Fruit growers and hill farmers move sacks and crates along rows too narrow or steep for a tractor and trailer. They need a battery-electric, radio-controlled four-wheel farm carrier. One person walks with it, loads it by hand over the sides and empties it at one end. Farm-machinery dealers sell it and repair it with ordinary hand tools. About 300 are made a year.

It works in rain, mud and long grass. Half the payload may lie in one half of the bed. Lost radio contact, a fault on board or a stop button must halt and hold it, and a dead carrier must be pushed or towed away. It runs on the wheels that dealers stock: 5.00-12 chevron tyres, 560 mm across and 124 mm wide, with four studs on a 110 mm circle. Their chargers are for 48 V. The factory cost should stay near €2,600.

| Need | Target or limit |
|---|---|
| Payload | 660 kg |
| Speed, laden on the level | 4 km/h |
| Drive rating | 3,000 W at 48 V |
| Bed, inside | at least 1,400 x 650 mm |
| Width | at most 1,550 mm |
| Height anywhere | at most 900 mm |
| Circle swept when turning round, laden | at most 2.5 m |
| Rough ground | all wheels carry with one 250 mm above the others |
| Clearance under the bed | at least 200 mm |
| Climbing on soil, laden | 6° continuously; 15° for 5 m |
| Parking, laden | 15° |
| Load leaning on the opening end | 1,000 N |
| Driving time, laden on soil | at least 30 min |
| Empty mass | at most 400 kg |

---

**1. The turn, not the hill, sizes the drive**

I expect 345 kg empty, so 1,005 kg or 9.86 kN laden. With rolling resistance of 0.08, a 6° slope asks 1.8 kN and a 15° bank 3.3 kN.

The 2.5 m circle rules out steered front wheels. On a 1,120 mm wheelbase with 35° of lock, the outer front wheel runs at 1,120 / sin 35° = 1.95 m radius. The carrier therefore turns on the spot by driving its sides against each other. If all the grip acts sideways at 0.7, the turn asks 0.7 x 9.86 kN x 0.56 m / 1.25 m of track x 0.28 m = 866 N m a side. Part of the grip acts lengthwise, so I expect about 720 N m.

**2. The bed hangs between the wheels**

A bed above the tyres would start at 560 mm. With a 25 mm frame and 360 mm sides it would reach 945 mm, over the limit. Between two side modules its floor lies at 336.5 mm and its rim at 695 mm. Batteries go in a box on each module, where the lid tops out at 773 mm.

**3. Four wheels on the ground**

A rigid frame would hang a wheel in the air on a 250 mm rise. Each module instead rocks 12° either way on a cross pivot, until its 150 x 50 x 2.5 beam meets a rubber buffer.

Two pivots in line would let the bed tip. An arm under each beam therefore pulls a link to a balance bar under the bed, which keeps the bed at the mean pitch of both rockers. With 330 kg centred 0.4 m off the pivots, the moment is 1.3 kN m. The links lie 185 mm below the pivots, so each carries 3.5 kN.

The wheels stand outboard of the pivot, which puts about 830 N m of roll into it. A 50 mm S355 journal sees 68 MPa. The 20 mm cheek that holds it is 132 mm wide just below the hole: 830 N m / (132 x 20² / 6) = 94 MPa. Two bronze bushes 25 mm long carry the beam at about 9 MPa.

**4. One motor for each pair of wheels**

Four hub motors would double the motors and controllers, against the cost aim. I use one 1,500 W motor a side, a 20:1 worm reducer and 12:48 chain drives.

| Per side | Needed | Given |
|---|---|---|
| 6° slope | 254 N m | 312 N m rated |
| 15° bank | 464 N m | 910 N m for 10 s |
| Turn | 720 to 866 N m | 910 N m for 10 s |
| Parking at 15° | 357 N m | 6 N m brake x 80 = 480 N m |

A 1,000 W motor with the same overload would peak at 607 N m and stall in the turn. At 3,000 rpm the wheels turn at 37.5 rpm, which is 4 km/h.

The worm lets the motor lie lengthwise. An in-line gearbox, motor and brake would take about 315 mm across, where 211 mm is free, and push the width to about 1,590 mm.

The reducer's output peaks at 233 N m. If one chain takes it all, that is 233 / 0.0307 = 7.6 kN on a 26.5 kN chain. The same pull acts 29 mm outside the reducer's hollow shaft, so the 25 mm output shaft is 42CrMo4.

**5. Axles and chains in the mud**

Each wheel turns on two sealed 6207 bearings, 100 mm apart on a fixed spindle. In a skid turn the 35 mm seat at the inner shoulder sees 2.47 kN x 88 mm + 1.73 kN x 280 mm = 700 N m, or 166 MPa before chain pull, in S355. An 8 mm axle plate and a folded 3 mm brace form a closed leg under the beam against twist.

The front and rear chains run 21 mm apart, so a ring sets each front sprocket inward. An idler under each lower strand moves 51 mm by a jack screw and locks with one bolt. Both are reached from the bed's side with wheel and guard on. Sheet guards and short ducts keep grass and fingers out.

**6. A light bed from stock tube**

Pressed sides would need large tools for 300 beds a year. I weld 50 x 25 x 1.5 tube and 1 mm panels. A tread pattern embossed on a turret punch stiffens the side and gate panels. The supports under the 1.5 mm floor lie at most 270 mm apart. One cross member carries about 1.1 kN of an even load: 1.1 kN x 0.75 m / 8 over 1,872 mm³ = 55 MPa.

The tailgate folds down to the ground. A 1,000 N push at mid-panel adds 1,000 x 181 / 76 / 2 = 1.2 kN to each latch. With up to 1.2 kN that already squeezes the gate's rubber pads, that is 2.4 of its 3 kN.

**7. Power and stopping**

Each box holds four 12 V, 20 Ah lead-acid blocks. They cost less than lithium, and the 400 kg limit allows this size; doubling the packs would add about 50 kg and use up that limit. Rolling takes 0.79 kN x 1.1 m/s = 0.87 kW, about 1.25 kW from the batteries. With half of the 1.92 kWh usable at that rate, it runs about 45 minutes.

Phase wires, sensor lead and brake lead drop through a grommet to each motor. One control cable crosses inside a bed member, with a slack loop at each rocker. Any of four stop buttons opens both contactors and applies both spring brakes. Two are on the fronts of the boxes. With these alone, someone caught behind the carrier in reverse would have only the breakers, which also stop it but may not be found. So the bed has a button at each rear corner too, fed by a tail of the control cable. It faces backward at 650 mm, about 100 mm inboard of the tyre, and no one has to reach over a turning tyre. A 3 mm hood welded to the top rail carries it and keeps crates off it. A brake lifts only while both sides report ready. Hand releases free the worms for pushing or towing.

**8. Making**

- Frames: sawn tube and laser-cut plate, welded in jigs. Pivot and bar bosses are bored after welding, so heat can't spoil the bush seats.
- Boxes, lids, guards: 1 to 1.5 mm sheet, laser-cut and folded. The box has a separate inner wall, because a channel 258 mm deep and 266 mm wide traps the brake's tool.
- Hubs: ductile iron, sand-cast and turned. At 1,200 a year this saves cutting 140 mm flanges from solid.
- Pins, spindles, stubs, shafts: turned bar. Bushes: turned bronze.
- Bought: wheels, motors, brakes, reducers, chains, sprockets, bearings, rod ends, hinges, latches and all electrics but the two control boards.
- Weldments are powder-coated with threads and bearing seats masked.

**9. Assembly and service**

1. Weld, bore and coat the frames. Press in the bushes.
2. Hang the balance bar and screw the rear stop buttons under their hoods. Screw on the bar's links before the rockers hide those screws.
3. Slide on the rockers, fit their washers and screws, then fix the links' front ends.
4. Join reducer, shaft, sprocket, motor and brake on the bench, and lower them into the housing.
5. Fit hubs, idlers, chains and guards.
6. Screw on the boxes. Fit electrics, batteries and lids, then the wheels.

For service, the brake comes out through a hatch. With its leads unplugged, a box lifts off four screws.

**10. Check against the brief**

- Payload 660 kg: pivots, spindles and cross members hold it at rest by the sums above. With 330 kg in one half, the balance bar sees 3.5 kN x 385 mm / 9,900 mm³ = 136 MPa at its grease nipple's hole, in S355. Fatigue at the spindles' sharp inner shoulders, with chain pull, must be worked out, and the shoulders rounded or the steel changed if it falls short; the whole carrier is to be tested.
- Speed: 3.96 km/h, or 4 in round figures, before the tyres squat; to be measured laden.
- Drive: met, 2 x 1,500 W at 48 V.
- Bed: met, about 1,566 x 745 mm between panels.
- Width: met, 1,390 mm over the new tyres' mould whiskers.
- Height: met, 773 mm on level ground with the lids shut.
- Turning: met, about 2.15 m swept, with the load centred. With 330 kg at one end it turns nearer that axle; a shift above 0.22 m breaks the limit and is likely, so this circle must be worked out, and a rule to centre the load before turning agreed with the buyer. Torque on dry concrete is to be tested.
- Rough ground: met, 1,120 x sin 24° = about 455 mm.
- Clearance under the bed: met, 230 mm at the linkage. Beside the wheels the guards come down to 143 mm, and a jack screw to 122 mm at its lowest setting. Whether the 200 mm applies there too is to be asked of the buyer; if so, sprockets, guards, axle plates (190 mm) and jack screws must change.
- Climbing: torque met, 254 of 312 N m at 6° and 464 of 910 N m at 15°; motor heating to be tested.
- Parking: met, 480 against 357 N m. At 20° the margin would nearly vanish.
- Tailgate: the latches hold 1,000 N spread over the panel, at up to 2.4 of 3 kN. The same push along the top edge could exceed 3 kN, so there the target is missed. It puts 1,000 x 367 / 76 / 2 + 1,200 N = 3.6 kN on each latch, so before release latches and hooks rated for 5 kN must be fitted, and the plates and posts that carry them, and the hinges they pull against, checked for that load. The model still has the 3 kN latches with their hooks.
- Driving time: about 45 minutes estimated, to be tested.
- Mass: 345 kg estimated, above my own first figure of 300 kg; to be weighed.
- Halting and holding after a fault: to be tested.
- Pushing or towing: to be tested, since the worms must run backwards once the brakes are released.
- Cost: not costed; parts and labour must be priced against €2,600 before release. Lead-acid blocks, one motor a side, worm reducers and stock tube serve it.
- Wheels and chargers: met, four studs on 110 mm and a 48 V socket on each box.
- Rain, mud and grass: not shown; the motors and brakes in their slotted housings need a sealing grade and a wet test.
- Repair with hand tools: to be tried on the pressed bearings and bushes.

Other weak spots: the size 63 worm sees about 185 N m in a turn on concrete and 233 N m at peak, so its life needs testing, and its maker's ratings must cover both and the chain's 7.6 kN. At peak pull the axle leg may let a wheel toe by about 0.5°; the brace must be thickened if the chains then run off line.

design.py (build123d, millimetres) builds the pieces and their assembly, and ends with product, the parts list, where each made piece names the folder of its shop programs. Its other words: bodies: what moves as one, the first standing still; joins: how the copies of a body hold; joints: a tree, each at 0 in the pose drawn; stops: copies that meet at the end of a range; loops: pins that close a linkage; couples: gears, screws, belts and cables; rolls: how it runs on the floor; cables: drawn only; order: each copy with the way it comes from, and how far; show: about six seconds of the product at work; along: threaded on before the wire is fixed; slings: cloth or cord fast to two bodies; carries: the load of its use; yearly: how many are made in a year; spec: the ratings, loads, sizes and flows of such a product; drives: what moves each axis; tools: tool points with their payload. Part 1 of 4:

FILE: design.py
"""Radio-controlled four-wheel farm carrier: a welded bed hung between two rocking, chain-driven side modules."""
import functools
import math

from build123d import *

# x runs across, y forward, z up. Sizes in x are the right side's; the left side mirrors it.

# ---- Stock
TUBE = (50, 25, 1.5)  # frame tube: wide, narrow, wall
WIDE, NARROW, WALL = TUBE
BEAM_TUBE = (150, 50, 2.5)
CRADLE_TUBE = (100, 50, 3)
MEMBER_TUBE, BAR_TUBE, STOP_TUBE = (80, 30, 2.5), (100, 30, 2.5), (60, 30, 3)
SHEET, LID_T, BEND_R = 1.5, 1.2, 1.5  # boxes and housings; lids
PANEL_T, FLOOR_T, THIN_PLATE, PLATE, AXLE_PLATE_T, THICK_PLATE = 1, 1.5, 3, 6, 8, 20
WELD_PLAY = 0.3  # a pin in the hole that it is welded into
LEAD_IN, CENTRE_HOLE = 1, 5
PRESS, JOURNAL_PLAY = 0.08, 0.14  # a bronze bush in its boss; its journal, of which pressing in takes 0.06
SPIGOT_PLAY, SLIP, HUB_TIGHT = 0.08, 0.02, 0.025  # a pilot; a ring or hub that slides on; a turning hub, N7

# ---- Bed
BED_W, BED_L, BED_Z, POST_L = 800, 1620, 335, 260  # BED_Z: top of the cross members
BED_X, BED_Y = BED_W / 2, BED_L / 2
BED_IN_X, BED_IN_Y = BED_X - NARROW, BED_Y - NARROW
BED_TOP = BED_Z + POST_L + 2 * WIDE
FLOOR_Z = BED_Z + FLOOR_T
POST_Y = (-785, -415, -65, 65, 415, 785)
FRONT_POST_X = 125
CROSS_Y = (-785, -270, 270, 540, 785)
PANEL_H, PANEL_GAP = 338, 5
FLOOR_TUCK = 0.4  # the floor reaches under the rails' round corners
DRAIN, DRAIN_IN = 10, 45
TOW_EYE = (24, 20, 22)  # end radius, reach, hole
TREAD_L, TREAD_W, TREAD_H, TREAD_PITCH = 28, 5, 1.5, 50  # flat top of one lentil of the tread pattern

# ---- Tailgate
GATE_GAP = 3
GATE_W = 2 * (BED_IN_X - GATE_GAP)
GATE_POST_PITCH = (GATE_W - WIDE) / 3
GATE_HINGE_X, GATE_HINGE_L, GATE_BARREL, GATE_LEAF_T = 215, 100, 15, 3
GATE_AXIS = (-BED_Y - 8, 330)
GATE_OPEN = 155  # its top rail lies on the ground
GATE_LATCH_X, GATE_LATCH_Z = 387, 545
LATCH_PLATE, LATCH_PACKER_W = (54, 50), 24
LATCH_PLATE_X, LATCH_PLATE_Z = BED_X - 1 - LATCH_PLATE[0] / 2, GATE_LATCH_Z - 8
GATE_PAD = (18, 30, 8)  # behind the latch plate, squeezed to the packer's thickness
LATCH_PIN, LATCH_PLAY = 6, 0.1
GATE_PIVOT, GATE_EYE, GATE_HOOK = (0, 17.5), (-16, 19), (76, -7)  # up, out: lever's pivot, bail's pivot, bail's seat; the bail leans 16 degrees and so draws the gate in
GATE_LEVER_L, GATE_LEVER_OPEN, BAIL_CLEAR = 125, 110, 10

# ---- Rear stop buttons, between the latches and the tyres
REAR_STOP, REAR_STOP_GLAND, REAR_STOP_SCREWS = (68, 53), (16, 14), 48  # housing: square, depth; its cable gland; its screws' pitch
REAR_STOP_X, REAR_STOP_Z, HOOD_GAP, HOOD_LOW = 441, 650, 4, -14

# ---- Rocker pivot and stops. Laden, each pivot carries 830 N m of roll: 68 MPa in the journal, 95 in the cheek
PIVOT_Z, PIVOT_D, PIVOT_FILLET, ROCK = 435, 50, 3, 12
CHEEK_W, CHEEK_Z, CHEEK_FOOT, CHEEK_WAIST, CHEEK_R = 290, 280, 35, (80, 335), 50
CHEEK_X = BED_X + THICK_PLATE
STUB_SHANK, COLLAR_D, COLLAR_T, STUB_PROUD = 60, 68, 2, 9  # behind the cheek the stub takes an 8 mm fillet
BOSS_D, BOSS_BORE, BOSS_L = 70, 58, 94
BUSH_L, BUSH_FLANGE = 25, (68, 2)
BOSS_X = CHEEK_X + COLLAR_T + BUSH_FLANGE[1]
END_PLAY = 0.3
JOURNAL_L = BOSS_L + 2 * BUSH_FLANGE[1] + END_PLAY
STUB_END = CHEEK_X + COLLAR_T + JOURNAL_L
PIVOT_TAP = (16, 2, 30)  # thread, pitch, depth
NIPPLE_L, NIPPLE_HOLE = 48, 10  # a grease nipple reaches its boss through the tube's wall
STOP_Y, STOP_L, BUFFER_X, BUFFER, DRIVER_HOLE = 110, 54, 448, (50, 20), 18

BAR_Y, LINK_X, LINK_Z = -540, 385, 250
BAR_PIN_D, BAR_COLLAR, BAR_FILLET = 40, (52, 4), 2
BAR_BOSS_D, BAR_BOSS_BORE, BAR_BOSS_L, BAR_BOSS_PROUD = 56, 46, 56, 4  # its lower bush lies at the links' height
BAR_BUSH_L, BAR_BUSH_FLANGE = 15, (52, 2)
BAR_JOURNAL_L = BAR_BOSS_L + 2 * BAR_BUSH_FLANGE[1] + END_PLAY
BAR_TAP = (10, 1.5, 22)
CROSS_Z = BED_Z - MEMBER_TUBE[1]
BAR_BOSS_TOP = CROSS_Z - BAR_COLLAR[1] - BAR_BUSH_FLANGE[1]
BAR_Z = BAR_BOSS_TOP - BAR_BOSS_PROUD - BAR_TUBE[1] / 2
LINK_BOLT, LUG_T, LUG_R, ARM_W = 16, 15, 20, 100
EYE_D, EYE_W, BALL_D, BALL_W, EYE_REACH, EYE_THREAD, LINK_ENGAGED = 38, 15, 28.58, 21, 64, 28, 22  # rod end ISO 12240-4, M16
LINK_THREAD, LINK_SCREW_L, LINK_WASHER = 40, 40, (17, 30, 3)
BAR_L = 2 * (LINK_X - BALL_W / 2 - LINK_WASHER[2] - LUG_T)

# ---- Rocker frame
BEAM_X, BEAM_L = 427, 1160
FRONT_LINK_X = BEAM_X - LINK_WASHER[2] - BALL_W / 2  # the front eye lies against its arm, so the link runs 3 degrees askew
LINK_L = round(math.hypot(BAR_Y, FRONT_LINK_X - LINK_X)) - 2 * (EYE_REACH - LINK_ENGAGED)
BEAM_OUT = BEAM_X + BEAM_TUBE[1]
BEAM_LOW, DECK_Z = PIVOT_Z - BEAM_TUBE[0] / 2, PIVOT_Z + BEAM_TUBE[0] / 2
BEAM_HOLE, BEAM_HOLE_Y = 20, 505
BEAM_MID, WEB_Y, WEB_CORNER = BEAM_X + BEAM_TUBE[1] / 2, 537, 8  # the webs
NIPPLE_AT = BEAM_MID - BOSS_X
SIDE_X = 688  # outer face of housing and box
RAIL_X = SIDE_X - NARROW
TOP_RAIL_L, LOW_RAIL_L, HOUSING_Y, HOUSING_Z = 600, 480, 215, 250
HOUSING_POST_L = DECK_Z - HOUSING_Z - 2 * WIDE
ARM_Y = (TOP_RAIL_L - WIDE) / 2
INNER_PLATE_TOP, FLOOR_END, HATCH_D = 380, -32, 95  # the thick floor ends ahead of the reducer; the brake passes the hatch
CHOCK, CHOCK_PLAY = (100, 18), 0.4  # the play at each end, before coating
AIR_SLOT, AIR_PITCH = (90, 8), 20  # in floor and walls
COVER_FLANGE, COVER_SCREW_PITCH = 26, 90
RIVET_NUT_HOLE, RIVET_NUT_D, RIVET_NUT_HEAD = 9, 12, 0.6
PLATE_Y, PLATE_KNEE, PLATE_LOW = 400, (650, 375), 230
PLATE_NOSE, PLATE_SOLE = (345, 385), (450, 190)  # behind the tyre the plate reaches down to the idler
PLATE_WINDOWS = [((462, 300), (100, 84)), ((462, 402), (110, 48))]  # middle, size
GUSSET, GUSSET_Y = (45, 70, 110, 12), 351  # top, knee, height, toe; beside the idler
BRACE_TOP, BRACE_FOOT = (-28, 0), (-28, 24)  # the corners of the brace's back, from the axle away from the pivot
BRACE_H, BRACE_LEG, BRACE_TOE, BRACE_R = 80, 108, 10, 6  # its back's height; its flanges' length, toe and bend radius
PLATE_OUT = BEAM_OUT + AXLE_PLATE_T

# ---- Wheels
TYRE_R, AXLE_Y, WHEEL_X = 280, 560, 625  # the wheelbase suits chains of an even number of links
CARCASS_R, TYRE_W, TYRE_WALL, LUGS, LUG_W, LUG_END_R = 260, 124, 9, 10, 27, 262
WHISKER, WHISKER_AT, WHISKER_LEAN, WHISKERS = (2, 22), (236, 51), 35, 30  # the mould's vent spews, round each shoulder
RIM_R, RIM_W, RIM_T, RIM_FLANGE, RIM_WELL, DISC_T = 152.4, 89, 2.5, 14, 17, 4  # rim 3.50 x 12
STUD_PCD, STUD_D, STUD_SEAT, STUD_L, WHEEL_NUT_H = 110, 12, 13, 44, 18
BEARING, BEARING_SPAN, SEAL = (35, 72, 17), 100, (50, 72, 8)  # 6207-2RS; DIN 3760 AS
SPINDLE_SHANK, SPINDLE_PROUD, SPINDLE_THREAD, SPINDLE_END = 44, 12, (24, 1.5), 682
BEARING_X = 537
OUTER_BEARING_END = BEARING_X + BEARING_SPAN + BEARING[2]
HUB_X, HUB_L, HUB_D, HUB_CORE, SLEEVE_D = 526, 132, 76, 64, 44
SLEEVE_COLLAR, SLEEVE_EDGE, HUB_FLOAT = (61, 6, 9), 1.5, 0.3  # the collar (across, from, to) centres the sleeve; the outer bearing stops on the sleeve, short of its shoulder
HUB_FACE, WHEEL_FLANGE, WHEEL_PILOT = 653, (140, 12), 82
SPROCKET_FLANGE, SPROCKET_PCD, SPROCKET_BORE = (120, 12), 102, 84
HUB_RIM = (132, 6.5)  # beside the chain it closes the guard's hole to a finger
HUB_DRAFT, HUB_FILLET = 5.5, 8
GUARD_D, GUARD_T, CASTLE_H, CASTLE_D, SPLIT_PIN = 70, 5, 19, 34, 5
SPLIT_PIN_X = OUTER_BEARING_END + GUARD_T + CASTLE_H - 4

# ---- Drive
PITCH, ROLLER, INNER_W, LINK_W, CHAIN_W, PLATE_H, TOOTH_T = 15.875, 10.16, 6.35, 10.4, 14.8, 15, 5.8  # ISO 10190, 520
DRIVE_TEETH, WHEEL_TEETH, IDLER_TEETH, REAR_LINKS, FRONT_LINKS = 12, 48, 14, 88, 118
FRONT_CHAIN_X, ROW_PITCH = 517, 21
REAR_CHAIN_X = FRONT_CHAIN_X + ROW_PITCH
SPROCKET_FACE = REAR_CHAIN_X + TOOTH_T / 2
IDLER_Y, IDLER_SLOT, IDLER_BOLT = 380, (216, 267), 16  # under the lower strand; the slot lets a new chain onto a frame that is welded 3 too long, and spans two links of chain
IDLER_BEARING, IDLER_FOOT, IDLER_NECK, IDLER_TAP = (20, 47, 14), 48, 28, (IDLER_BOLT, 2, 19)  # bearing 6204
CIRCLIP_T, CIRCLIP_GROOVE, CIRCLIP_LAND = 1.2, (19, 1.3), 2  # DIN 471
JACK_LUG, JACK_D, JACK_L, JACK_OUT = (24, 28), 8, 65, 7  # the idler's jack screw stands so far out from the axle plate
DRIVE_X, DRIVE_Y, DRIVE_Z, RATIO = 602, -120, 330, 20
WORM_UP, CASE_HALF, CASE_W, HOLLOW_L, INPUT_AT, FOOT_HOLES = 63, 72, 103, 112, 95, (100, 85)  # worm reducer size 63
HOUSING_FLOOR = DRIVE_Z - CASE_HALF
PAN_TOP = HOUSING_FLOOR - PLATE + SHEET
MOTOR_Y, MOTOR_Z = DRIVE_Y + INPUT_AT, DRIVE_Z + WORM_UP
MOTOR_D, MOTOR_L, MOTOR_FLANGE, MOTOR_PCD, MOTOR_SPIGOT, MOTOR_SHAFT, TAIL_SHAFT = 114, 175, (120, 12), 130, 95, 19, 14
LEAD_AT, LEAD_TOP = 130, 66  # the motor's lead outlet: behind the flange, above the axis
BRAKE_D, BRAKE_L, BRAKE_PCD, BRAKE_BORE = 87, 40, 72, 31
RELEASE_L, RELEASE_SWING = 42, 30  # the brake's hand lever
SHAFT_D, SHAFT_X, SHAFT_HEAD = 25, 483, (34, 4)
KEY, KEY_DEPTH, SPROCKET_KEY, REDUCER_KEY = (8, 7), 4, (517, 63), (DRIVE_X, 90)  # DIN 6885 A; middle, length
PULLER_TAP = (10, 1.5, 15)
SHAFT_L = DRIVE_X + HOLLOW_L / 2 - SHAFT_X
SET_SCREW_X, DRIVE_HUB_D = 498, 42  # the hub clears the chain's plates, to ISO 606
# The chain guard about its axle, x away from the pivot; it slides off past the low rail, and a fixed duct leads on into the housing
DUCT_L = (LOW_RAIL_L + 2) / 2 - HOUSING_Y
GUARD_NEAR = HOUSING_Y + DUCT_L + 2 - AXLE_Y
CHAIN_GUARD = [(GUARD_NEAR, -34), (-215, -106), (-55, -134), (55, -134), (134, -55), (134, 36), (98, 98), (36, 134), (-25, 154), (GUARD_NEAR, 116)]
CHAIN_WAY = (TYRE_R + CHAIN_GUARD[0][1] - BEND_R, TYRE_R + CHAIN_GUARD[-1][1] + BEND_R)  # the duct's inside, low and high
GUARD_POSTS, GUARD_POST_L, GUARD_BOSS = [(-190, 50), (-130, -80), (-25, 140)], 45, (14, 19)
GUARD_BACK_X = PLATE_OUT + GUARD_BOSS[1]
GUARD_IN = GUARD_BACK_X + PANEL_T
OIL_HOLE, OIL_HOLE_AT = 8, (GUARD_NEAR + 18, 8)  # over the lower strand, clear of the tyre

# ---- Battery boxes
BOX_W, BOX_L, BOX_H, BOX_CHAMFER = 266, 730, 258, 45
BOX_X, BOX_Y, BOX_FLOOR = SIDE_X - BOX_W / 2, BOX_L / 2, DECK_Z + SHEET
BOX_TOP = DECK_Z + BOX_H
BOX_BOLT_X = (BEAM_MID, RAIL_X + NARROW / 2)
LID_GAP, LID_FLANGE, GASKET, GASKET_SQUEEZE = 3, 13, (12, 6), 2
BOX_RIM = 12  # the end walls are flanged under the gasket, which springs the latch
LID_OVER = LID_GAP + LID_T
LID_TOP = BOX_TOP + GASKET[1] - GASKET_SQUEEZE + LID_T
LID_HINGE_L, LID_BARREL, LID_LEAF_T, LID_OPEN = 80, 10, 2, 110
LID_HINGE_SCREWS = (56, 22)  # apart, and below the pin
LID_AXIS = (BOX_Y + 5.5, LID_TOP - LID_FLANGE - 5.5)
LID_PIVOT, LID_EYE, LID_HOOK, LID_WIRE = (0, 12.4), (-10, 9), (44, 9.2), 4  # up, out, as on the gate
LID_LEVER_L, LID_LEVER_OPEN, LID_RIVETS = 80, 130, (-18, -56)
STAY_EYE, STAY_D = (8, 12, 6), 3  # eye: end radius, reach, hole
STAY_X, STAY_LOW, STAY_HIGH = SIDE_X - BOX_W + SHEET + STAY_EYE[1], (110, 735), (-120, LID_TOP - LID_T - STAY_EYE[1])
LID_LATCH_Z = LID_TOP - LID_FLANGE + 2 + LID_WIRE / 2 - LID_HOOK[0]
METER, METER_AT = (58, 36), (496, 728)
SOCKET_HOLE, SOCKET_SCREWS, SOCKET_AT = (34, 26), 52, (610, 728)
BREAKER_NOSE, BREAKER_SCREWS, BREAKER_AT = (18, 45), 62, (441, 612)
STOP_HOLE, STOP_Z = 22.3, 660
VENT_HOLE, VENT_PITCH = 30, (170, 140)  # round the stop button: air in below, charging gas out above
AERIAL_AT, AERIAL_HOLE = (-105, 734), 8
SPARE_HOLE_AT = (-70, 745)  # plugged, in the right box's outer wall; as far forward in the left one's

# ---- Inside the boxes
BATTERY, BATTERY_PITCH, PACK_Y, MAT_T, TERMINAL_X, TERMINAL_H = (181, 77, 170), 77.5, 68, 3, 72, 6
PAD, PAD_GAP = (20, 4), 3  # foam round the pack takes up the blocks' tolerance
TRAY = (BATTERY[0] + 2 * (PAD_GAP + PANEL_T), BATTERY[1] + 3 * BATTERY_PITCH + 2 * (PAD_GAP + PANEL_T), 30)
MAT = (TRAY[0] - 8, TRAY[1] - 8, 3)
BATTERY_Z = BOX_FLOOR + PANEL_T + MAT_T
BATTERY_TOP = BATTERY_Z + BATTERY[2]
BATTERY_Y = [PACK_Y + (k - 1.5) * BATTERY_PITCH for k in range(4)]
ROD_PITCH, ROD_L, CLAMP = 336, 200, (40, 15, 360)
CONTROLLER, CONTROLLER_FOOT, CONTROLLER_HOLES, CONTROLLER_AT = (150, 90, 50), (190, 3), (170, 50), (569, -210)
PILLAR_L = 60
SHELF, SHELF_Z = (200, 150), BOX_FLOOR + CONTROLLER_FOOT[1] + PILLAR_L
SHELF_TOP = SHELF_Z + SHEET
BOARD, BOARD_HOLES, BOARD_AT, BOARD_UP = (96, 70, 1.6), (88, 62), (590, -175), 10
CONVERTER, CONVERTER_HOLES, CONVERTER_AT = (46, 32, 18), 58, (600, -260)
CONTACTOR, CONTACTOR_HOLES, CONTACTOR_AT = (36, 44, 66), 58, (513, -240)
FUSES, FUSES_AT = (46, 24, 28), (600, -227)
RECEIVER, RECEIVER_AT = (26, 42, 14), (513, -165)
MOTOR_WAY, MOTOR_WAY_AT = (30, 24), (DRIVE_X, -135)  # grommet: hole, bore
LINK_WAY, LINK_WAY_AT, LINK_CABLE = 32.3, (-147, 600), 6.5  # the link lead's plug, 25 x 6, passes the hole and the gland's nut
GLAND, GLAND_NUT = (32, 40, 15), (41, 7)  # thread, body, its height; across flats, height
# The board's plugs, from its middle
PLUGS = {"supply": (-30, -28), "brake": (-10, -28), "coil": (10, -28), "stop": (29, -28), "receiver": (-30, 28), "link": (-4, 28), "controller": (25, 28)}
PLUG_H = 7

CLEAR = {3: 3.4, 4: 4.5, 6: 6.6, 8: 9, 10: 11, 16: 17.5}  # clearance holes
CLINCH = {4: (5.4, 7.9, 2), 6: (8.7, 11, 4)}  # hole, body, height
STANDOFF_HOLE = 4.2
UP, DOWN = (Align.CENTER, Align.CENTER, Align.MIN), (Align.CENTER, Align.CENTER, Align.MAX)


# ======== Shapes that many pieces share

def polar(radius, degrees):
    return Vector(radius * math.cos(math.radians(degrees)), radius * math.sin(math.radians(degrees)))


def corners(x, y, about=(0, 0)):
    """The corners of a rectangle x by y."""
    return [(about[0] + i * x / 2, about[1] + j * y / 2) for i in (-1, 1) for j in (-1, 1)]


def tube(section, length):
    """Rectangular tube along z about its middle, the wide side along x."""
    wide, narrow, wall = section
    with BuildPart() as piece:
        with BuildSketch():
            RectangleRounded(wide, narrow, 2 * wall)
            RectangleRounded(wide - 2 * wall, narrow - 2 * wall, wall, mode=Mode.SUBTRACT)
        extrude(amount=length / 2, both=True)
    return piece.part


def turned(outline):
    """A closed outline of (radius, z), revolved about z."""
    with BuildPart() as piece:
        with BuildSketch(Plane.XZ):
            with BuildLine():
                Polyline(*outline, close=True)
            make_face()
        revolve(axis=Axis.Z)
    return piece.part


def sleeve_outline(bore, outside, length, edge=0.5):
    """Outside from z = 0 up, then the bore back down, with all four edges broken."""
    r, o = bore / 2, outside / 2
    return [(o - edge, 0), (o, edge), (o, length - edge), (o - edge, length), (r + edge, length), (r, length - edge), (r, edge), (r + edge, 0)]


def folded(points, thickness=SHEET, radius=BEND_R):
    """Section of bent sheet: one face runs through the points, the metal lies to the left of it."""
    points = [Vector(*p) for p in points]
    ways = [(b - a).normalized() for a, b in zip(points, points[1:])]
    lefts = [Vector(-w.Y, w.X) for w in ways]
    sides = []
    for off in (0, thickness):
        edges, last = [], points[0] + lefts[0] * off
        for corner, a, b, na, nb in zip(points[1:], ways, ways[1:], lefts, lefts[1:]):
            turn = math.atan2(a.cross(b).Z, a.dot(b))
            reach = radius + thickness if turn > 0 else -radius
            centre = corner - a * (reach * math.tan(turn / 2)) + na * reach
            arc = [centre - n * (reach - off) for n in (na, (na + nb).normalized(), nb)]
            edges += [Edge.make_line(last, arc[0]), Edge.make_three_point_arc(*arc)]
            last = arc[2]
        sides.append(edges + [Edge.make_line(last, points[-1] + lefts[-1] * off)])
    ends = [Edge.make_line(p, p + n * thickness) for p, n in ((points[0], lefts[0]), (points[-1], lefts[-1]))]
    return Face(Wire(sides[0] + sides[1] + ends))


# ======== Bed and tailgate

def make_side_rail():
    return tube(TUBE, BED_L)


def make_rail_cap():
    """Welded into a side rail's end and ground flush."""
    with BuildPart() as cap:
        with BuildSketch():
            RectangleRounded(WIDE - 2 * WALL - WELD_PLAY, NARROW - 2 * WALL - WELD_PLAY, WALL)
        extrude(amount=SHEET)
    return cap.part


def make_front_rail():
    return tube(TUBE, 2 * BED_IN_X)


def make_gate_rail():
    return tube(TUBE, GATE_W)


def make_post():
    return tube(TUBE, POST_L)


def make_cross_member():
    return tube(TUBE, BED_W)


def make_bar_member():
    with BuildPart() as member:
        add(tube(MEMBER_TUBE, BED_W))
        Cylinder((BAR_PIN_D + WELD_PLAY) / 2, MEMBER_TUBE[1], rotation=(90, 0, 0), mode=Mode.SUBTRACT)
    return member.part


def make_cradle_tube():
    return tube(CRADLE_TUBE, BED_W)


def make_bed_floor():
    with BuildPart() as floor:
        with BuildSketch():
            Rectangle(2 * (BED_IN_X + FLOOR_TUCK), 2 * BED_IN_Y - GATE_GAP + FLOOR_TUCK)
            with Locations(*corners(2 * (BED_IN_X - DRAIN_IN), 2 * (BED_IN_Y - DRAIN_IN))):
                Circle(DRAIN / 2, mode=Mode.SUBTRACT)
        extrude(amount=FLOOR_T)
    return floor.part


def tread_grids(length):
    """The two grids of lentils on a panel: first place, columns, rows, angle."""
    columns, rows = int(length // TREAD_PITCH), int(PANEL_H // TREAD_PITCH)
    x = -(columns - 1) * TREAD_PITCH / 2
    return [((x, TREAD_PITCH), columns, rows, 45), ((x + TREAD_PITCH / 2, 1.5 * TREAD_PITCH), columns - 1, rows - 1, -45)]


def tread_panel(length):
    with BuildPart() as lentil:
        with BuildSketch():
            SlotOverall(TREAD_L + 2 * TREAD_H, TREAD_W + 2 * TREAD_H)
        extrude(amount=TREAD_H, taper=45)
    places = [Location((x + i * TREAD_PITCH, y + j * TREAD_PITCH), angle) for (x, y), columns, rows, angle in tread_grids(length) for i in range(columns) for j in range(rows)]
    foot, *skin = lentil.faces().sort_by(Axis.Z)
    with BuildPart() as blank:
        Box(length, PANEL_H, PANEL_T, align=(Align.CENTER, Align.MIN, Align.MIN))
    under, *faces, over = blank.faces().sort_by(Axis.Z)
    for flat, lift in ((under, Pos(Z=0)), (over, Pos(Z=PANEL_T))):  # both faces take the same form
        faces.append(Face(flat.outer_wire(), [foot.outer_wire().moved(lift * place) for place in places]))
        faces += [face.moved(lift * place) for place in places for face in skin]
    with BuildPart() as panel:
        add(Solid(Shell(faces)), clean=False)
    return panel.part


SIDE_PANEL_L, GATE_PANEL_L = 2 * (BED_IN_Y - PANEL_GAP), GATE_W - 2 * PANEL_GAP


def make_side_panel():
    return tread_panel(SIDE_PANEL_L)


def make_gate_panel():
    return tread_panel(GATE_PANEL_L)


def make_front_panel():
    with BuildPart() as panel:
        Box(2 * BED_IN_X, PANEL_H, PANEL_T, align=(Align.CENTER, Align.MIN, Align.MIN))
    return panel.part


def make_latch_plate():
    """Carries the gate's latch out over the corner post."""
    with BuildPart() as plate:
        with BuildSketch():
            RectangleRounded(*LATCH_PLATE, 5)
        extrude(amount=PLATE)
    return plate.part


def make_latch_packer():
    """Holds the latch plate off the corner post, so that the gate shuts on its pads"""
    with BuildPart() as packer:
        with BuildSketch():
            RectangleRounded(LATCH_PACKER_W, LATCH_PLATE[1], 5)
        extrude(amount=PLATE)
    return packer.part


def make_stop_hood():
    """Carries a rear stop button on the top rail's outer face; x runs forward from the button's face, y up"""
    size, deep = REAR_STOP
    top = size / 2 + HOOD_GAP
    with BuildPart() as hood:
        with BuildSketch():
            add(folded([(0, top), (deep, top), (deep, HOOD_LOW)], THIN_PLATE, THIN_PLATE))
        extrude(amount=REAR_STOP_X - BED_X, both=True)
        with Locations(*[(deep, 0, end * REAR_STOP_SCREWS / 2) for end in (-1, 1)]):
            Cylinder(CLEAR[4] / 2, 4 * THIN_PLATE, rotation=(0, 90, 0), mode=Mode.SUBTRACT)
    return hood.part


def make_tow_eye():
    """Stands on the front cross member and the rail above it"""
    radius, reach, hole = TOW_EYE
    return lug(radius, hole, AXLE_PLATE_T, ((WIDE + NARROW) / 2, reach))


# ======== Cradle and rocker pivots

def make_cheek():
    low = CHEEK_Z - PIVOT_Z
    side = [(CHEEK_W / 2, low), (CHEEK_W / 2, low + CHEEK_FOOT), (CHEEK_WAIST[0], CHEEK_WAIST[1] - PIVOT_Z), (CHEEK_R, CHEEK_R)]
    with BuildPart() as cheek:
        with BuildSketch():
            Polygon(*side, *[(-y, z) for y, z in side[::-1]], align=None)
            fillet(vertices().group_by(Axis.Y)[-1], CHEEK_R - 5)
            Circle((STUB_SHANK + WELD_PLAY) / 2, mode=Mode.SUBTRACT)
        extrude(amount=THICK_PLATE)
    return cheek.part


def pin_outline(shank, shank_l, collar, journal, journal_l):
    """A weld-in pin; z = 0 is the collar's face on the shank's side."""
    s, c, j, end = shank / 2, collar[0] / 2, (journal - JOURNAL_PLAY) / 2, collar[1] + journal_l
    return [(0, -shank_l), (s - LEAD_IN, -shank_l), (s, LEAD_IN - shank_l), (s, 0), (c, 0), (c, collar[1]), (j, collar[1]), (j, end - LEAD_IN), (j - LEAD_IN, end), (0, end)]


PIVOT_STUB = pin_outline(STUB_SHANK, THICK_PLATE + STUB_PROUD, (COLLAR_D, COLLAR_T), PIVOT_D, JOURNAL_L)
BAR_PIN = pin_outline(BAR_PIN_D, MEMBER_TUBE[1] - LEAD_IN / 2, BAR_COLLAR, BAR_PIN_D, BAR_JOURNAL_L)


def tapped_pin(outline, tap):
    """A turned pin with a blind thread in its end."""
    d, pitch, depth = tap
    end = outline[-1][1]
    with BuildPart() as pin:
        add(turned(outline))
        with Locations((0, 0, end)):
            Cylinder(d / 2, depth, align=DOWN, mode=Mode.SUBTRACT)
            Cylinder((d - pitch) / 2, depth + 3 * pitch, align=DOWN, mode=Mode.SUBTRACT)
    return pin.part


def journal_pin(outline, tap, collar_t, radius):
    """A weld-in pin whose journal runs into the collar with a radius."""
    with BuildPart() as pin:
        add(tapped_pin(outline, tap))
        fillet(pin.edges().filter_by(GeomType.CIRCLE).filter_by_position(Axis.Z, collar_t - 0.1, collar_t + 0.1).sort_by(SortBy.RADIUS)[0], radius)
    return pin.part


def make_pivot_stub():
    return journal_pin(PIVOT_STUB, PIVOT_TAP, COLLAR_T, PIVOT_FILLET)


def make_stop_stub():
    with BuildPart() as stub:
        add(tube(STOP_TUBE, STOP_L))
        with Locations(Location((0, 0, BUFFER_X - CHEEK_X - STOP_L / 2), (-90, 0, 0))):
            Cylinder(CLEAR[10] / 2, STOP_TUBE[1], align=UP, mode=Mode.SUBTRACT)
            Cylinder(DRIVER_HOLE / 2, STOP_TUBE[1], align=DOWN, mode=Mode.SUBTRACT)  # the buffer's screw goes in through this
    return stub.part


PIVOT_BOSS = sleeve_outline(BOSS_BORE, BOSS_D, BOSS_L, LEAD_IN)


def greased_boss(outline, nipple_at):
    with BuildPart() as boss:
        add(turned(outline))
        with Locations(Location((0, 0, nipple_at), (0, 90, 0))):
            Cylinder(3, BOSS_D, align=UP, mode=Mode.SUBTRACT)  # M6, for the grease nipple
    return boss.part


def make_pivot_boss():
    return greased_boss(PIVOT_BOSS, NIPPLE_AT)


def bush_outline(bore, seat, length, flange, mouth):
    """A flanged bush; z = 0 is the flange's back. The mouth's chamfer clears the journal's radius."""
    r, s, f, edge = bore / 2, (seat + PRESS) / 2, flange[0] / 2, LEAD_IN / 2
    return [(f, -flange[1]), (f, 0), (s, 0), (s, length - LEAD_IN), (s - edge, length), (r + edge, length), (r, length - edge), (r, mouth - flange[1]), (r + mouth, -flange[1])]


PIVOT_BUSH = bush_outline(PIVOT_D, BOSS_BORE, BUSH_L, BUSH_FLANGE, PIVOT_FILLET)


def make_pivot_bush():
    return turned(PIVOT_BUSH)


# ======== Balance linkage

BAR_BOSS = sleeve_outline(BAR_BOSS_BORE, BAR_BOSS_D, BAR_BOSS_L, LEAD_IN)
BAR_BUSH = bush_outline(BAR_PIN_D, BAR_BOSS_BORE, BAR_BUSH_L, BAR_BUSH_FLANGE, BAR_FILLET)


def make_bar_pin():
    return journal_pin(BAR_PIN, BAR_TAP, BAR_COLLAR[1], BAR_FILLET)


def make_balance_bar():
    with BuildPart() as bar:
        add(tube(BAR_TUBE, BAR_L))
        Cylinder((BAR_BOSS_D + WELD_PLAY) / 2, BAR_TUBE[1], rotation=(90, 0, 0), mode=Mode.SUBTRACT)
        Cylinder(NIPPLE_HOLE / 2, BAR_TUBE[0], rotation=(0, -90, 0), align=UP, mode=Mode.SUBTRACT)
    return bar.part


def make_bar_boss():
    return greased_boss(BAR_BOSS, BAR_BOSS_TOP - BAR_Z)


def make_bar_bush():
    return turned(BAR_BUSH)


def lug(radius, hole, thick, *side):
    """A plate with a round end about a hole; side: its right edge, upward."""
    with BuildPart() as plate:
        with BuildSketch():
            with BuildLine():
                Polyline((radius, 0), *side, *[(-x, y) for x, y in side[::-1]], (-radius, 0))
                ThreePointArc((-radius, 0), (0, -radius), (radius, 0))
            make_face()
            Circle(hole / 2, mode=Mode.SUBTRACT)
        extrude(amount=thick)
    return plate.part


def make_bar_lug():
    """Caps an end of the balance bar; tapped for the link's screw, as is the link arm."""
    return lug(LUG_R, LINK_BOLT, LUG_T, *[(BAR_TUBE[0] / 2, BAR_Z + up * BAR_TUBE[1] / 2 - LINK_Z) for up in (-1, 1)])


def make_link_arm():
    return lug(LUG_R, LINK_BOLT, LUG_T, (ARM_W / 2, BEAM_LOW - LINK_Z))


def make_link_rod():
    with BuildPart() as rod:
        Cylinder(LINK_BOLT / 2, LINK_L, align=UP)
        chamfer(rod.edges().filter_by(GeomType.CIRCLE), LEAD_IN)
    return rod.part


# ======== Rocker frame and drive housing

def make_beam():
    with BuildPart() as beam:
        add(tube(BEAM_TUBE, BEAM_L))
        Cylinder((BOSS_D + WELD_PLAY) / 2, BEAM_TUBE[1], rotation=(90, 0, 0), mode=Mode.SUBTRACT)
        with Locations(*[Location((0, 0, end * BEAM_HOLE_Y), (0, 90, 0)) for end in (-1, 1)]):
            Cylinder(BEAM_HOLE / 2, BEAM_TUBE[0], align=UP, mode=Mode.SUBTRACT)  # the coating line's hooks go in here
        with Locations(*[Location((0, 0, end * ARM_Y), (0, 90, 0)) for end in (-1, 1)]):
            Cylinder(RIVET_NUT_HOLE / 2, BEAM_TUBE[0], align=UP, mode=Mode.SUBTRACT)
        Cylinder(NIPPLE_HOLE / 2, BEAM_TUBE[0], rotation=(0, -90, 0), align=UP, mode=Mode.SUBTRACT)
    return beam.part


def make_beam_web():
    """Keeps the beam square over a spindle's brace; water drains past its corners"""
    high, narrow, wall = BEAM_TUBE
    with BuildPart() as web:
        with BuildSketch():
            Rectangle(high - 2 * wall - WELD_PLAY, narrow - 2 * wall - WELD_PLAY)
            chamfer(vertices(), WEB_CORNER)
        extrude(amount=THIN_PLATE)
    return web.part


def make_axle_plate():
    """About the axle: x away from the pivot, y up."""
    outline = [(PLATE_Y, DECK_Z), PLATE_NOSE, (PLATE_NOSE[0], PLATE_SOLE[1]), PLATE_SOLE, (AXLE_Y, PLATE_LOW), (PLATE_KNEE[0], PLATE_LOW), PLATE_KNEE, (BEAM_L / 2, DECK_Z)]
    with BuildPart() as plate:
        with BuildSketch():
            Polygon(*[(y - AXLE_Y, z - TYRE_R) for y, z in outline], align=None)
            fillet(vertices(), 5)
            Circle((SPINDLE_SHANK + WELD_PLAY) / 2, mode=Mode.SUBTRACT)
            with Locations((IDLER_Y - AXLE_Y, sum(IDLER_SLOT) / 2 - TYRE_R)):
                SlotCenterToCenter(IDLER_SLOT[1] - IDLER_SLOT[0], CLEAR[IDLER_BOLT], rotation=90, mode=Mode.SUBTRACT)
            for (y, z), size in PLATE_WINDOWS:
                with Locations((y - AXLE_Y, z - TYRE_R)):
                    RectangleRounded(*size, 20, mode=Mode.SUBTRACT)
        extrude(amount=AXLE_PLATE_T)
    return plate.part


def make_axle_gusset():
    """Braces the axle plate to the beam's underside"""
    top, knee, high, toe = GUSSET
    with BuildPart() as gusset:
        with BuildSketch():
            Polygon((0, 0), (top, 0), (top, knee), (toe, high), (0, high), align=None)
        extrude(amount=PLATE)
    return gusset.part


def make_left_hand_brace():
    """A channel round the spindle's end. With the axle plate it makes a closed leg under the beam, against the twist of the tyre's and the chain's pull"""
    tops, feet = [Vector(x, 0) for x in BRACE_TOP], [Vector(x, -BRACE_H) for x in BRACE_FOOT]
    out, deep = BRACE_R + THIN_PLATE, BEAM_TUBE[1]
    with BuildPart() as brace:
        with BuildSketch():
            Polygon(*feet, *tops[::-1], align=None)
        extrude(amount=THIN_PLATE)
        for side, top, foot in zip((-1, 1), tops, feet):
            down = (foot - top).normalized()
            start = top + down * (out * abs(down.X / down.Y))
            knee = (foot - start).length
            with BuildSketch(Plane(start, x_dir=Vector(0, 0, side).cross(down), z_dir=down * side)):
                add(folded([(-1, 0), (out, 0), (out, deep)], THIN_PLATE, BRACE_R))
            extrude(amount=BRACE_LEG, dir=down)
            with BuildSketch(Plane(start, x_dir=down, z_dir=down.cross(Vector(0, 0, 1)))):
                Polygon((knee, 0), (BRACE_LEG, 0), (BRACE_LEG, deep - BRACE_TOE), (knee, out + THIN_PLATE), align=None)
            extrude(amount=out, both=True, mode=Mode.SUBTRACT)
    return brace.part


def make_right_hand_brace():
    with BuildPart() as brace:
        add(mirror(make_left_hand_brace(), Plane.YZ, mode=Mode.PRIVATE))
    return brace.part


def make_jack_lug():
    """Under the axle plate's edge, tapped M8 for the screw that lifts the idler and keeps it up"""
    with BuildPart() as plate:
        with BuildSketch():
            with Locations((-JACK_OUT - AXLE_PLATE_T, 0)):
                RectangleRounded(*JACK_LUG, 2, align=(Align.MIN, Align.CENTER))
            Circle(JACK_D / 2, mode=Mode.SUBTRACT)
        extrude(amount=AXLE_PLATE_T)
    return plate.part


def make_top_rail():
    with BuildPart() as rail:
        add(tube(TUBE, TOP_RAIL_L))
        with Locations(*[Location((0, 0, end * ARM_Y), (0, 90, 0)) for end in (-1, 1)]):
            Cylinder(RIVET_NUT_HOLE / 2, WIDE, align=UP, mode=Mode.SUBTRACT)
    return rail.part


def make_low_rail():
    return tube(TUBE, LOW_RAIL_L)


def make_housing_post():
    with BuildPart() as post:
        add(tube(TUBE, HOUSING_POST_L))
        with Locations(*[Location((0, 0, end * COVER_SCREW_PITCH / 2), (0, 90, 0)) for end in (-1, 1)]):
            Cylinder(RIVET_NUT_HOLE / 2, WIDE, align=UP, mode=Mode.SUBTRACT)
    return post.part


def make_cross_arm():
    return tube(TUBE, RAIL_X - BEAM_OUT)


def make_inner_plate():
    """Hangs the housing's floor from the beam"""
    with BuildPart() as plate:
        with BuildSketch():
            RectangleRounded(2 * HOUSING_Y, INNER_PLATE_TOP - HOUSING_FLOOR + PLATE, 3, align=(Align.CENTER, Align.MIN))
        extrude(amount=SHEET)
    return plate.part


def floor_outline(rear, front):
    """A length of the housing's floor, about the reducer's foot."""
    inner = BEAM_OUT + SHEET
    return [(x - DRIVE_X, y - DRIVE_Y) for x, y in ((inner, rear), (RAIL_X, rear), (RAIL_X, front), (inner, front))]


def make_housing_floor():
    """Carries the reducer"""
    with BuildPart() as floor:
        with BuildSketch():
            Polygon(*floor_outline(-HOUSING_Y, FLOOR_END), align=None)
            fillet(vertices(), 3)
            with Locations(*corners(*FOOT_HOLES[::-1])):
                Circle(CLEAR[8] / 2, mode=Mode.SUBTRACT)
        extrude(amount=PLATE)
    return floor.part


def make_reducer_chock():
    """One each end of the reducer's foot: they square it to the chains and take their pull off its screws"""
    with BuildPart() as chock:
        with BuildSketch():
            Rectangle(*CHOCK, align=(Align.CENTER, Align.MIN))
            fillet(vertices().group_by(Axis.Y)[-1], 5)
        extrude(amount=PLATE)
    return chock.part


def make_housing_pan():
    """Under the motor, slotted for air and to drain"""
    with BuildPart() as floor:
        with BuildSketch():
            Polygon(*floor_outline(FLOOR_END, HOUSING_Y), align=None)
            with Locations((0, (FLOOR_END + HOUSING_Y) / 2 - DRIVE_Y)):
                with GridLocations(0, AIR_PITCH, 1, 11):
                    SlotOverall(*AIR_SLOT, mode=Mode.SUBTRACT)
        extrude(amount=SHEET)
    return floor.part


def housing_end(foot, chain_x, slots):
    """Closes the housing toward a wheel, but for the chain's way; about the motor's axis."""
    top, inner, way = DECK_Z - SHEET, BEAM_OUT + SHEET, chain_x + FRONT_CHAIN_X - GUARD_IN
    outline = [(way, foot), (RAIL_X, foot), (RAIL_X, top), (BEAM_OUT, top), (BEAM_OUT, INNER_PLATE_TOP), (inner, INNER_PLATE_TOP), (inner, foot), (GUARD_IN, foot), (GUARD_IN, CHAIN_WAY[1]), (way, CHAIN_WAY[1])]
    with BuildPart() as wall:
        with BuildSketch():
            Polygon(*[(x - DRIVE_X, z - MOTOR_Z) for x, z in outline], align=None)
            with Locations(*[(0, top - MOTOR_Z - (k + 1) * AIR_PITCH) for k in range(slots)]):
                SlotOverall(*AIR_SLOT, mode=Mode.SUBTRACT)
        extrude(amount=SHEET)
    return wall.part


def make_housing_wall():
    return housing_end(HOUSING_FLOOR, REAR_CHAIN_X, 5)


def make_hatch_wall():
    """Its hatch lets a hand to the brake's release lever, and the brake out"""
    with BuildPart() as wall:
        add(housing_end(PAN_TOP, FRONT_CHAIN_X, 2))
        Hole(HATCH_D / 2)
    return wall.part


def make_housing_cover():
    half = HOUSING_Y + RIVET_NUT_HEAD + PANEL_T
    with BuildPart() as cover:
        with BuildSketch(Plane.XZ):
            add(folded([(-half, COVER_FLANGE), (-half, 0), (half, 0), (half, COVER_FLANGE)], PANEL_T))
        extrude(amount=HOUSING_POST_L / 2 - 1, both=True)
        with Locations(*[(0, end * COVER_SCREW_PITCH / 2, PANEL_T + NARROW / 2) for end in (-1, 1)]):
            Cylinder(CLEAR[6] / 2, 2 * half, rotation=(0, 90, 0), mode=Mode.SUBTRACT)
    return cover.part


def make_left_hand_guard():
    """A shallow hood over a chain, behind its tyre; the hub's flange passes through it"""
    spots, out = [Vector(*spot) for spot in CHAIN_GUARD], BEND_R + PANEL_T
    with BuildPart() as guard:
        with BuildSketch():
            Polygon(*CHAIN_GUARD, align=None)
            Circle(WHEEL_FLANGE[0] / 2 + 2, mode=Mode.SUBTRACT)
            with Locations(*GUARD_POSTS):
                Circle(CLEAR[6] / 2, mode=Mode.SUBTRACT)
            with Locations(OIL_HOLE_AT):
                Circle(OIL_HOLE / 2, mode=Mode.SUBTRACT)
        extrude(amount=PANEL_T)
        for a, b in zip(spots, spots[1:]):
            along = (b - a).normalized()
            with BuildSketch(Plane(b - along * SHEET, x_dir=along.cross(Vector(0, 0, 1)), z_dir=-along)):
                add(folded([(-1, 0), (out, 0), (out, GUARD_POST_L)], PANEL_T))
            extrude(amount=(b - a).length - 2 * SHEET)
    return guard.part


def make_right_hand_guard():
    with BuildPart() as guard:
        add(mirror(make_left_hand_guard(), Plane.YZ, mode=Mode.PRIVATE))
    return guard.part


def make_chain_duct():
    """Between housing and guard"""
    half, deep = (CHAIN_WAY[1] - CHAIN_WAY[0]) / 2 + PANEL_T, GUARD_POST_L + PANEL_T
    with BuildPart() as duct:
        with BuildSketch(Plane.XZ):
            add(folded([(-half, deep), (-half, 0), (half, 0), (half, deep)], PANEL_T))
        extrude(amount=DUCT_L / 2, both=True)
    return duct.part


def make_guard_back():
    """Closes a chain's room toward the bed; mud falls out between it and the guard"""
    near = HOUSING_Y - AXLE_Y
    with BuildPart() as back:
        with BuildSketch():
            Polygon((near, CHAIN_GUARD[0][1]), *CHAIN_GUARD, (near, CHAIN_GUARD[-1][1]), align=None)
            offset(amount=BEND_R + PANEL_T, kind=Kind.INTERSECTION)
            with Locations((near, 0)):
                Rectangle(DUCT_L, 2 * TYRE_R, align=(Align.MAX, Align.CENTER), mode=Mode.SUBTRACT)
            Circle(SEAL[0] / 2 + 1, mode=Mode.SUBTRACT)
            with Locations((IDLER_Y - AXLE_Y, sum(IDLER_SLOT) / 2 - TYRE_R)):
                SlotCenterToCenter(IDLER_SLOT[1] - IDLER_SLOT[0], IDLER_FOOT + 2, rotation=90, mode=Mode.SUBTRACT)
            with Locations(*GUARD_POSTS):
                Circle(CLEAR[6] / 2, mode=Mode.SUBTRACT)
        extrude(amount=PANEL_T)
    return back.part


def make_guard_boss():
    """Holds the guard's back off the axle plate; tapped M6 for a pillar"""
    return ring(6, *GUARD_BOSS)


# ======== Wheel ends and output shaft

def spindle_outline():
    """z = 0 is the axle plate's outer face."""
    shank, seal, seat, thread = SPINDLE_SHANK / 2, SEAL[0] / 2, (BEARING[0] - SLIP) / 2, SPINDLE_THREAD[0] / 2
    back, shoulder, step, end = -AXLE_PLATE_T - SPINDLE_PROUD, BEARING_X - PLATE_OUT, OUTER_BEARING_END - LEAD_IN - PLATE_OUT, SPINDLE_END - PLATE_OUT
    return [(0, back), (shank - LEAD_IN, back), (shank, back + LEAD_IN), (shank, 0), (seal, 0), (seal, shoulder - 2), (seal - LEAD_IN, shoulder), (seat, shoulder),
            (seat, step - LEAD_IN), (seat - LEAD_IN, step), (thread, step), (thread, end - 1.5), (thread - 1.5, end), (0, end)]


def centre_hole():
    """For the lathe's tailstock: 60 degrees, sunk below z = 0."""
    return turned([(0, 0), (CENTRE_HOLE / 2, 0), (0, -CENTRE_HOLE / 2 / math.tan(math.radians(30)))])


def make_spindle():
    with BuildPart() as spindle:
        add(turned(spindle_outline()))
        with Locations((0, 0, SPINDLE_END - PLATE_OUT)):
            add(centre_hole(), mode=Mode.SUBTRACT)
        with Locations((0, 0, SPLIT_PIN_X - PLATE_OUT)):
            Cylinder(SPLIT_PIN / 2, 2 * SPINDLE_THREAD[0], rotation=(0, 90, 0), mode=Mode.SUBTRACT)
    return spindle.part


# The hub's faces from its inner end: sprocket flange, wheel flange, the two bearing shoulders
HUB_A0, HUB_B1 = SPROCKET_FACE - HUB_X, HUB_FACE - HUB_X
HUB_A1, HUB_B0 = HUB_A0 + SPROCKET_FLANGE[1], HUB_B1 - WHEEL_FLANGE[1]
HUB_SHOULDERS = (BEARING_X + BEARING[2] - HUB_X, BEARING_X + BEARING_SPAN - HUB_FLOAT - HUB_X)
HUB_WAIST = [(HUB_RIM[0] / 2, HUB_A1), (HUB_D / 2 + HUB_FILLET, HUB_A1 + HUB_DRAFT / 2), (HUB_D / 2, HUB_A1 + HUB_DRAFT / 2 + HUB_FILLET), (HUB_D / 2, HUB_B0 - HUB_DRAFT - HUB_FILLET), (HUB_D / 2 + HUB_FILLET, HUB_B0 - HUB_DRAFT)]  # left as cast
STUDS = [polar(STUD_PCD / 2, a) for a in range(0, 360, 90)]
SPROCKET_SCREWS = [polar(SPROCKET_PCD / 2, a) for a in range(0, 360, 60)]


def hub_outline():
    inner, outer, seat, a, b = (SPROCKET_BORE - SPIGOT_PLAY) / 2, WHEEL_PILOT / 2, (BEARING[1] - HUB_TIGHT) / 2, SPROCKET_FLANGE[0] / 2, WHEEL_FLANGE[0] / 2
    outside = [(inner - LEAD_IN, 0), (inner, LEAD_IN), (inner, HUB_A0), (a, HUB_A0), (a, HUB_A1 - HUB_RIM[1]), (HUB_RIM[0] / 2, HUB_A1 - HUB_RIM[1]), *HUB_WAIST, (HUB_WAIST[-1][0], HUB_B0), (b, HUB_B0), (b, HUB_B1), (outer, HUB_B1), (outer, HUB_L - LEAD_IN), (outer - LEAD_IN, HUB_L)]
    return outside + [(seat + LEAD_IN, HUB_L), (seat, HUB_L - LEAD_IN), (seat, HUB_SHOULDERS[1]), (HUB_CORE / 2, HUB_SHOULDERS[1]), (HUB_CORE / 2, HUB_SHOULDERS[0]), (seat, HUB_SHOULDERS[0]), (seat, LEAD_IN), (seat + LEAD_IN, 0)]


def make_hub():
    with BuildPart() as hub:
        add(turned(hub_outline()))
        with BuildSketch(Plane.XY.offset(HUB_B0 - LEAD_IN)):
            with Locations(*STUDS):
                Circle(STUD_SEAT / 2)
        extrude(amount=WHEEL_FLANGE[1] + LEAD_IN, mode=Mode.SUBTRACT)
        with BuildSketch(Plane.XY.offset(HUB_A0)):
            with Locations(*SPROCKET_SCREWS):
                Circle(4)  # M8
        extrude(amount=SPROCKET_FLANGE[1] + HUB_FILLET, mode=Mode.SUBTRACT)
    return hub.part


def idler_stub_outline(chain_x):
    """z = 0 is the axle plate's outer face: a broad foot, a neck, and the journal for the idler's bearing."""
    foot, neck, journal, edge = IDLER_FOOT / 2, IDLER_NECK / 2, (IDLER_BEARING[0] - SLIP) / 2, LEAD_IN / 2
    heel, shoulder = GUARD_IN - PLATE_OUT, chain_x - IDLER_BEARING[2] / 2 - PLATE_OUT
    end = shoulder + IDLER_BEARING[2] + CIRCLIP_GROOVE[1] + CIRCLIP_LAND
    return [(0, 0), (foot - edge, 0), (foot, edge), (foot, heel), (neck, heel + 3), (neck, shoulder), (journal, shoulder), (journal, end - edge), (journal - edge, end), (0, end)]


def hub_sleeve_outline():
    d, start, end = SLEEVE_COLLAR
    outside, bore = (sleeve_outline(BEARING[0] + 0.5, SLEEVE_D, BEARING_SPAN - BEARING[2], edge) for edge in (LEAD_IN / 2, SLEEVE_EDGE))
    return [*outside[:2], (SLEEVE_D / 2, start), (d / 2, start), (d / 2, end), (SLEEVE_D / 2, end), *outside[2:4], *bore[4:]]


GRASS_GUARD = [(22, 0), (22, 1), (GUARD_D / 2, 1), (GUARD_D / 2, GUARD_T - 1), (22, GUARD_T), (SPINDLE_THREAD[0] / 2 + 0.25, GUARD_T), (SPINDLE_THREAD[0] / 2 + 0.25, 0.5), (SPINDLE_THREAD[0] / 2 + 0.75, 0)]
RING_BORE, RING_SPIGOT = 70, 7  # the spigot ends just past its sprocket, clear of the guard's back

SPROCKET_RING = [((SPROCKET_BORE - SPIGOT_PLAY) / 2 - LEAD_IN, -RING_SPIGOT), ((SPROCKET_BORE - SPIGOT_PLAY) / 2, LEAD_IN - RING_SPIGOT), ((SPROCKET_BORE - SPIGOT_PLAY) / 2, 0), (SPROCKET_FLANGE[0] / 2 - 1, 0), (SPROCKET_FLANGE[0] / 2 - 1, ROW_PITCH),
                 (SPROCKET_BORE / 2 + LEAD_IN, ROW_PITCH), (SPROCKET_BORE / 2, ROW_PITCH - LEAD_IN), (SPROCKET_BORE / 2, ROW_PITCH - HUB_A0 - 1), (RING_BORE / 2, ROW_PITCH - HUB_A0 - 1), (RING_BORE / 2, -RING_SPIGOT)]
OUTPUT_SHAFT = [(0, 0), (SHAFT_D / 2 - LEAD_IN, 0), ((SHAFT_D - SLIP) / 2, LEAD_IN), ((SHAFT_D - SLIP) / 2, SHAFT_L),
                (SHAFT_HEAD[0] / 2, SHAFT_L), (SHAFT_HEAD[0] / 2, SHAFT_L + SHAFT_HEAD[1] - LEAD_IN), (SHAFT_HEAD[0] / 2 - LEAD_IN, SHAFT_L + SHAFT_HEAD[1]), (0, SHAFT_L + SHAFT_HEAD[1])]


def make_hub_sleeve():
    return turned(hub_sleeve_outline())


def make_grass_guard():
    return turned(GRASS_GUARD)


def make_sprocket_ring():
    """Sets a front wheel's sprocket over into the inner chain line."""
    with BuildPart() as ring:
        add(turned(SPROCKET_RING))
        with Locations(*SPROCKET_SCREWS):
            Cylinder(CLEAR[8] / 2, ROW_PITCH, align=UP, mode=Mode.SUBTRACT)
    return ring.part


def idler_stub(chain_x):
    """Clamped in the axle plate's slot by one bolt from the bed's side."""
    with BuildPart() as stub:
        add(turned(idler_stub_outline(chain_x)))
        d, pitch, depth = IDLER_TAP
        Cylinder(d / 2, depth, align=UP, mode=Mode.SUBTRACT)
        Cylinder((d - pitch) / 2, depth + 3 * pitch, align=UP, mode=Mode.SUBTRACT)
        with Locations((0, 0, chain_x + IDLER_BEARING[2] / 2 - PLATE_OUT)):
            add(ring(CIRCLIP_GROOVE[0], IDLER_NECK, CIRCLIP_GROOVE[1]), mode=Mode.SUBTRACT)
    return stub.part


def make_short_idler_stub():
    return idler_stub(FRONT_CHAIN_X)


def make_long_idler_stub():
    return idler_stub(REAR_CHAIN_X)


def make_output_shaft():
    """Runs in the reducer's two bearings alone; the chains lie 8 and 29 from the hollow shaft and pull against each other."""
    with BuildPart() as shaft:
        add(tapped_pin(OUTPUT_SHAFT, PULLER_TAP))
        add(centre_hole(), rotation=(180, 0, 0), mode=Mode.SUBTRACT)
        with BuildSketch(Plane.YZ.offset(SHAFT_D / 2 - KEY_DEPTH)):
            for x, long in (SPROCKET_KEY, REDUCER_KEY):
                with Locations((0, x - SHAFT_X)):
                    SlotOverall(long, KEY[0], rotation=90)
        extrude(amount=KEY_DEPTH, mode=Mode.SUBTRACT)
    return shaft.part


# ======== Battery boxes

ROD_PLACES = [(BOX_X, PACK_Y + end * ROD_PITCH / 2) for end in (-1, 1)]
BOX_BOLTS = [(x, end * ARM_Y) for end in (-1, 1) for x in BOX_BOLT_X]
PILLARS = corners(*CONTROLLER_HOLES, CONTROLLER_AT)
HINGE_SCREWS = [(BOX_X + end * LID_HINGE_SCREWS[0] / 2, LID_AXIS[1] - LID_HINGE_SCREWS[1]) for end in (-1, 1)]
BOX_KNEE = BOX_CHAMFER + BEND_R + SHEET


def box_side(low):
    """The box seen from the side, from the height low up."""
    end = [(BOX_Y - BOX_CHAMFER, low), (BOX_Y - BOX_CHAMFER, BEND_R + SHEET), (BOX_Y, BOX_KNEE), (BOX_Y, BOX_H)]
    return end + [(-y, z) for y, z in end[::-1]]


def box_shell(side):
    """Floor and outer wall, about the middle of the floor's underside; side is 1 on the right."""
    half = BOX_W / 2
    with BuildPart() as shell:
        with BuildSketch(Plane.XZ):
            add(folded([(-side * half, 0), (side * half, 0), (side * half, BOX_H)][::side]))
        extrude(amount=BOX_Y, both=True)
        with BuildSketch(Plane.YZ):
            Polygon(*box_side(0), align=None)
        extrude(amount=half, both=True, mode=Mode.INTERSECT)
        with BuildSketch():
            for d, places in ((RIVET_NUT_D + 1, BOX_BOLTS), (CLINCH[6][0], ROD_PLACES + PILLARS), (MOTOR_WAY[0], [MOTOR_WAY_AT])):
                with Locations(*[(side * (x - BOX_X), y) for x, y in places]):
                    Circle(d / 2)
        extrude(amount=SHEET, mode=Mode.SUBTRACT)
        with Locations((side * half, side * SPARE_HOLE_AT[0], SPARE_HOLE_AT[1] - DECK_Z)):
            Cylinder(AERIAL_HOLE / 2, 4 * SHEET, rotation=(0, 90, 0), mode=Mode.SUBTRACT)
    return shell.part


def make_left_box_shell():
    return box_shell(-1)


def make_right_box_shell():
    return box_shell(1)


def make_box_wall():
    """The wall toward the bed, welded in: the brake can't fold so deep a channel."""
    with BuildPart() as wall:
        with BuildSketch():
            Polygon(*box_side(SHEET), align=None)
            for d, (y, z) in ((LINK_WAY, LINK_WAY_AT), (AERIAL_HOLE, AERIAL_AT)):
                with Locations((y, z - DECK_Z)):
                    Circle(d / 2, mode=Mode.SUBTRACT)
        extrude(amount=SHEET)
    return wall.part


def box_end():
    """An end wall with its outer face on z = 0, y up from the box's underside; rim and chamfer are bent toward +z, and the chamfer stands on the floor."""
    with BuildPart() as wall:
        with BuildSketch(Plane.YZ):
            add(folded([(SHEET, BOX_KNEE - SHEET), (BOX_KNEE, 0), (BOX_H, 0), (BOX_H, BOX_RIM)]))
        extrude(amount=BOX_W / 2 - SHEET, both=True)
        chamfer(wall.faces().sort_by(Axis.Y)[0].edges().sort_by(SortBy.LENGTH)[:2], 2)  # clears the shell's bend; the seam fills it
    return wall.part


def make_box_front():
    with BuildPart() as wall:
        add(box_end())
        with Locations((0, STOP_Z - DECK_Z)):
            Cylinder(STOP_HOLE / 2, SHEET, align=UP, mode=Mode.SUBTRACT)
            with Locations(*corners(*VENT_PITCH)):
                Cylinder(VENT_HOLE / 2, SHEET, align=UP, mode=Mode.SUBTRACT)
        with Locations(*[(x - BOX_X, z - DECK_Z) for x, z in HINGE_SCREWS]):
            Cylinder(CLINCH[4][0] / 2, SHEET, align=UP, mode=Mode.SUBTRACT)
    return wall.part


def make_left_box_rear():
    def spot(x, z):
        return x - BOX_X, z - DECK_Z
    with BuildPart() as wall:
        add(box_end())
        with BuildSketch():
            for size, place in ((METER, METER_AT), (SOCKET_HOLE, SOCKET_AT), (BREAKER_NOSE, BREAKER_AT)):
                with Locations(spot(*place)):
                    RectangleRounded(size[0] + 0.4, size[1] + 0.4, 0.5)
            for end in (-1, 1):
                with Locations(spot(SOCKET_AT[0] + end * SOCKET_SCREWS / 2, SOCKET_AT[1]), spot(BREAKER_AT[0], BREAKER_AT[1] + end * BREAKER_SCREWS / 2)):
                    Circle(CLEAR[4] / 2)
            with Locations(*[spot(BOX_X, LID_LATCH_Z + up) for up in LID_RIVETS]):
                Circle(CLINCH[4][0] / 2)
        extrude(amount=SHEET, mode=Mode.SUBTRACT)
    return wall.part


def make_right_box_rear():
    with BuildPart() as wall:
        add(mirror(make_left_box_rear(), Plane.YZ, mode=Mode.PRIVATE))
    return wall.part


def pan(wide, long, high, thick):
    """Four flanges bent up, the corners notched open."""
    x, y, relief = wide / 2, long / 2, BEND_R + thick + 0.5
    with BuildPart() as piece:
        for plane, half, other in ((Plane.XZ, x, y), (Plane.YZ, y, x)):
            with BuildSketch(plane):
                add(folded([(-half, high), (-half, 0), (half, 0), (half, high)], thick))
            extrude(amount=other - relief, both=True)
    return piece.part


def make_lid():
    return pan(BOX_W + 2 * LID_OVER, BOX_L + 2 * LID_OVER, LID_FLANGE, LID_T)
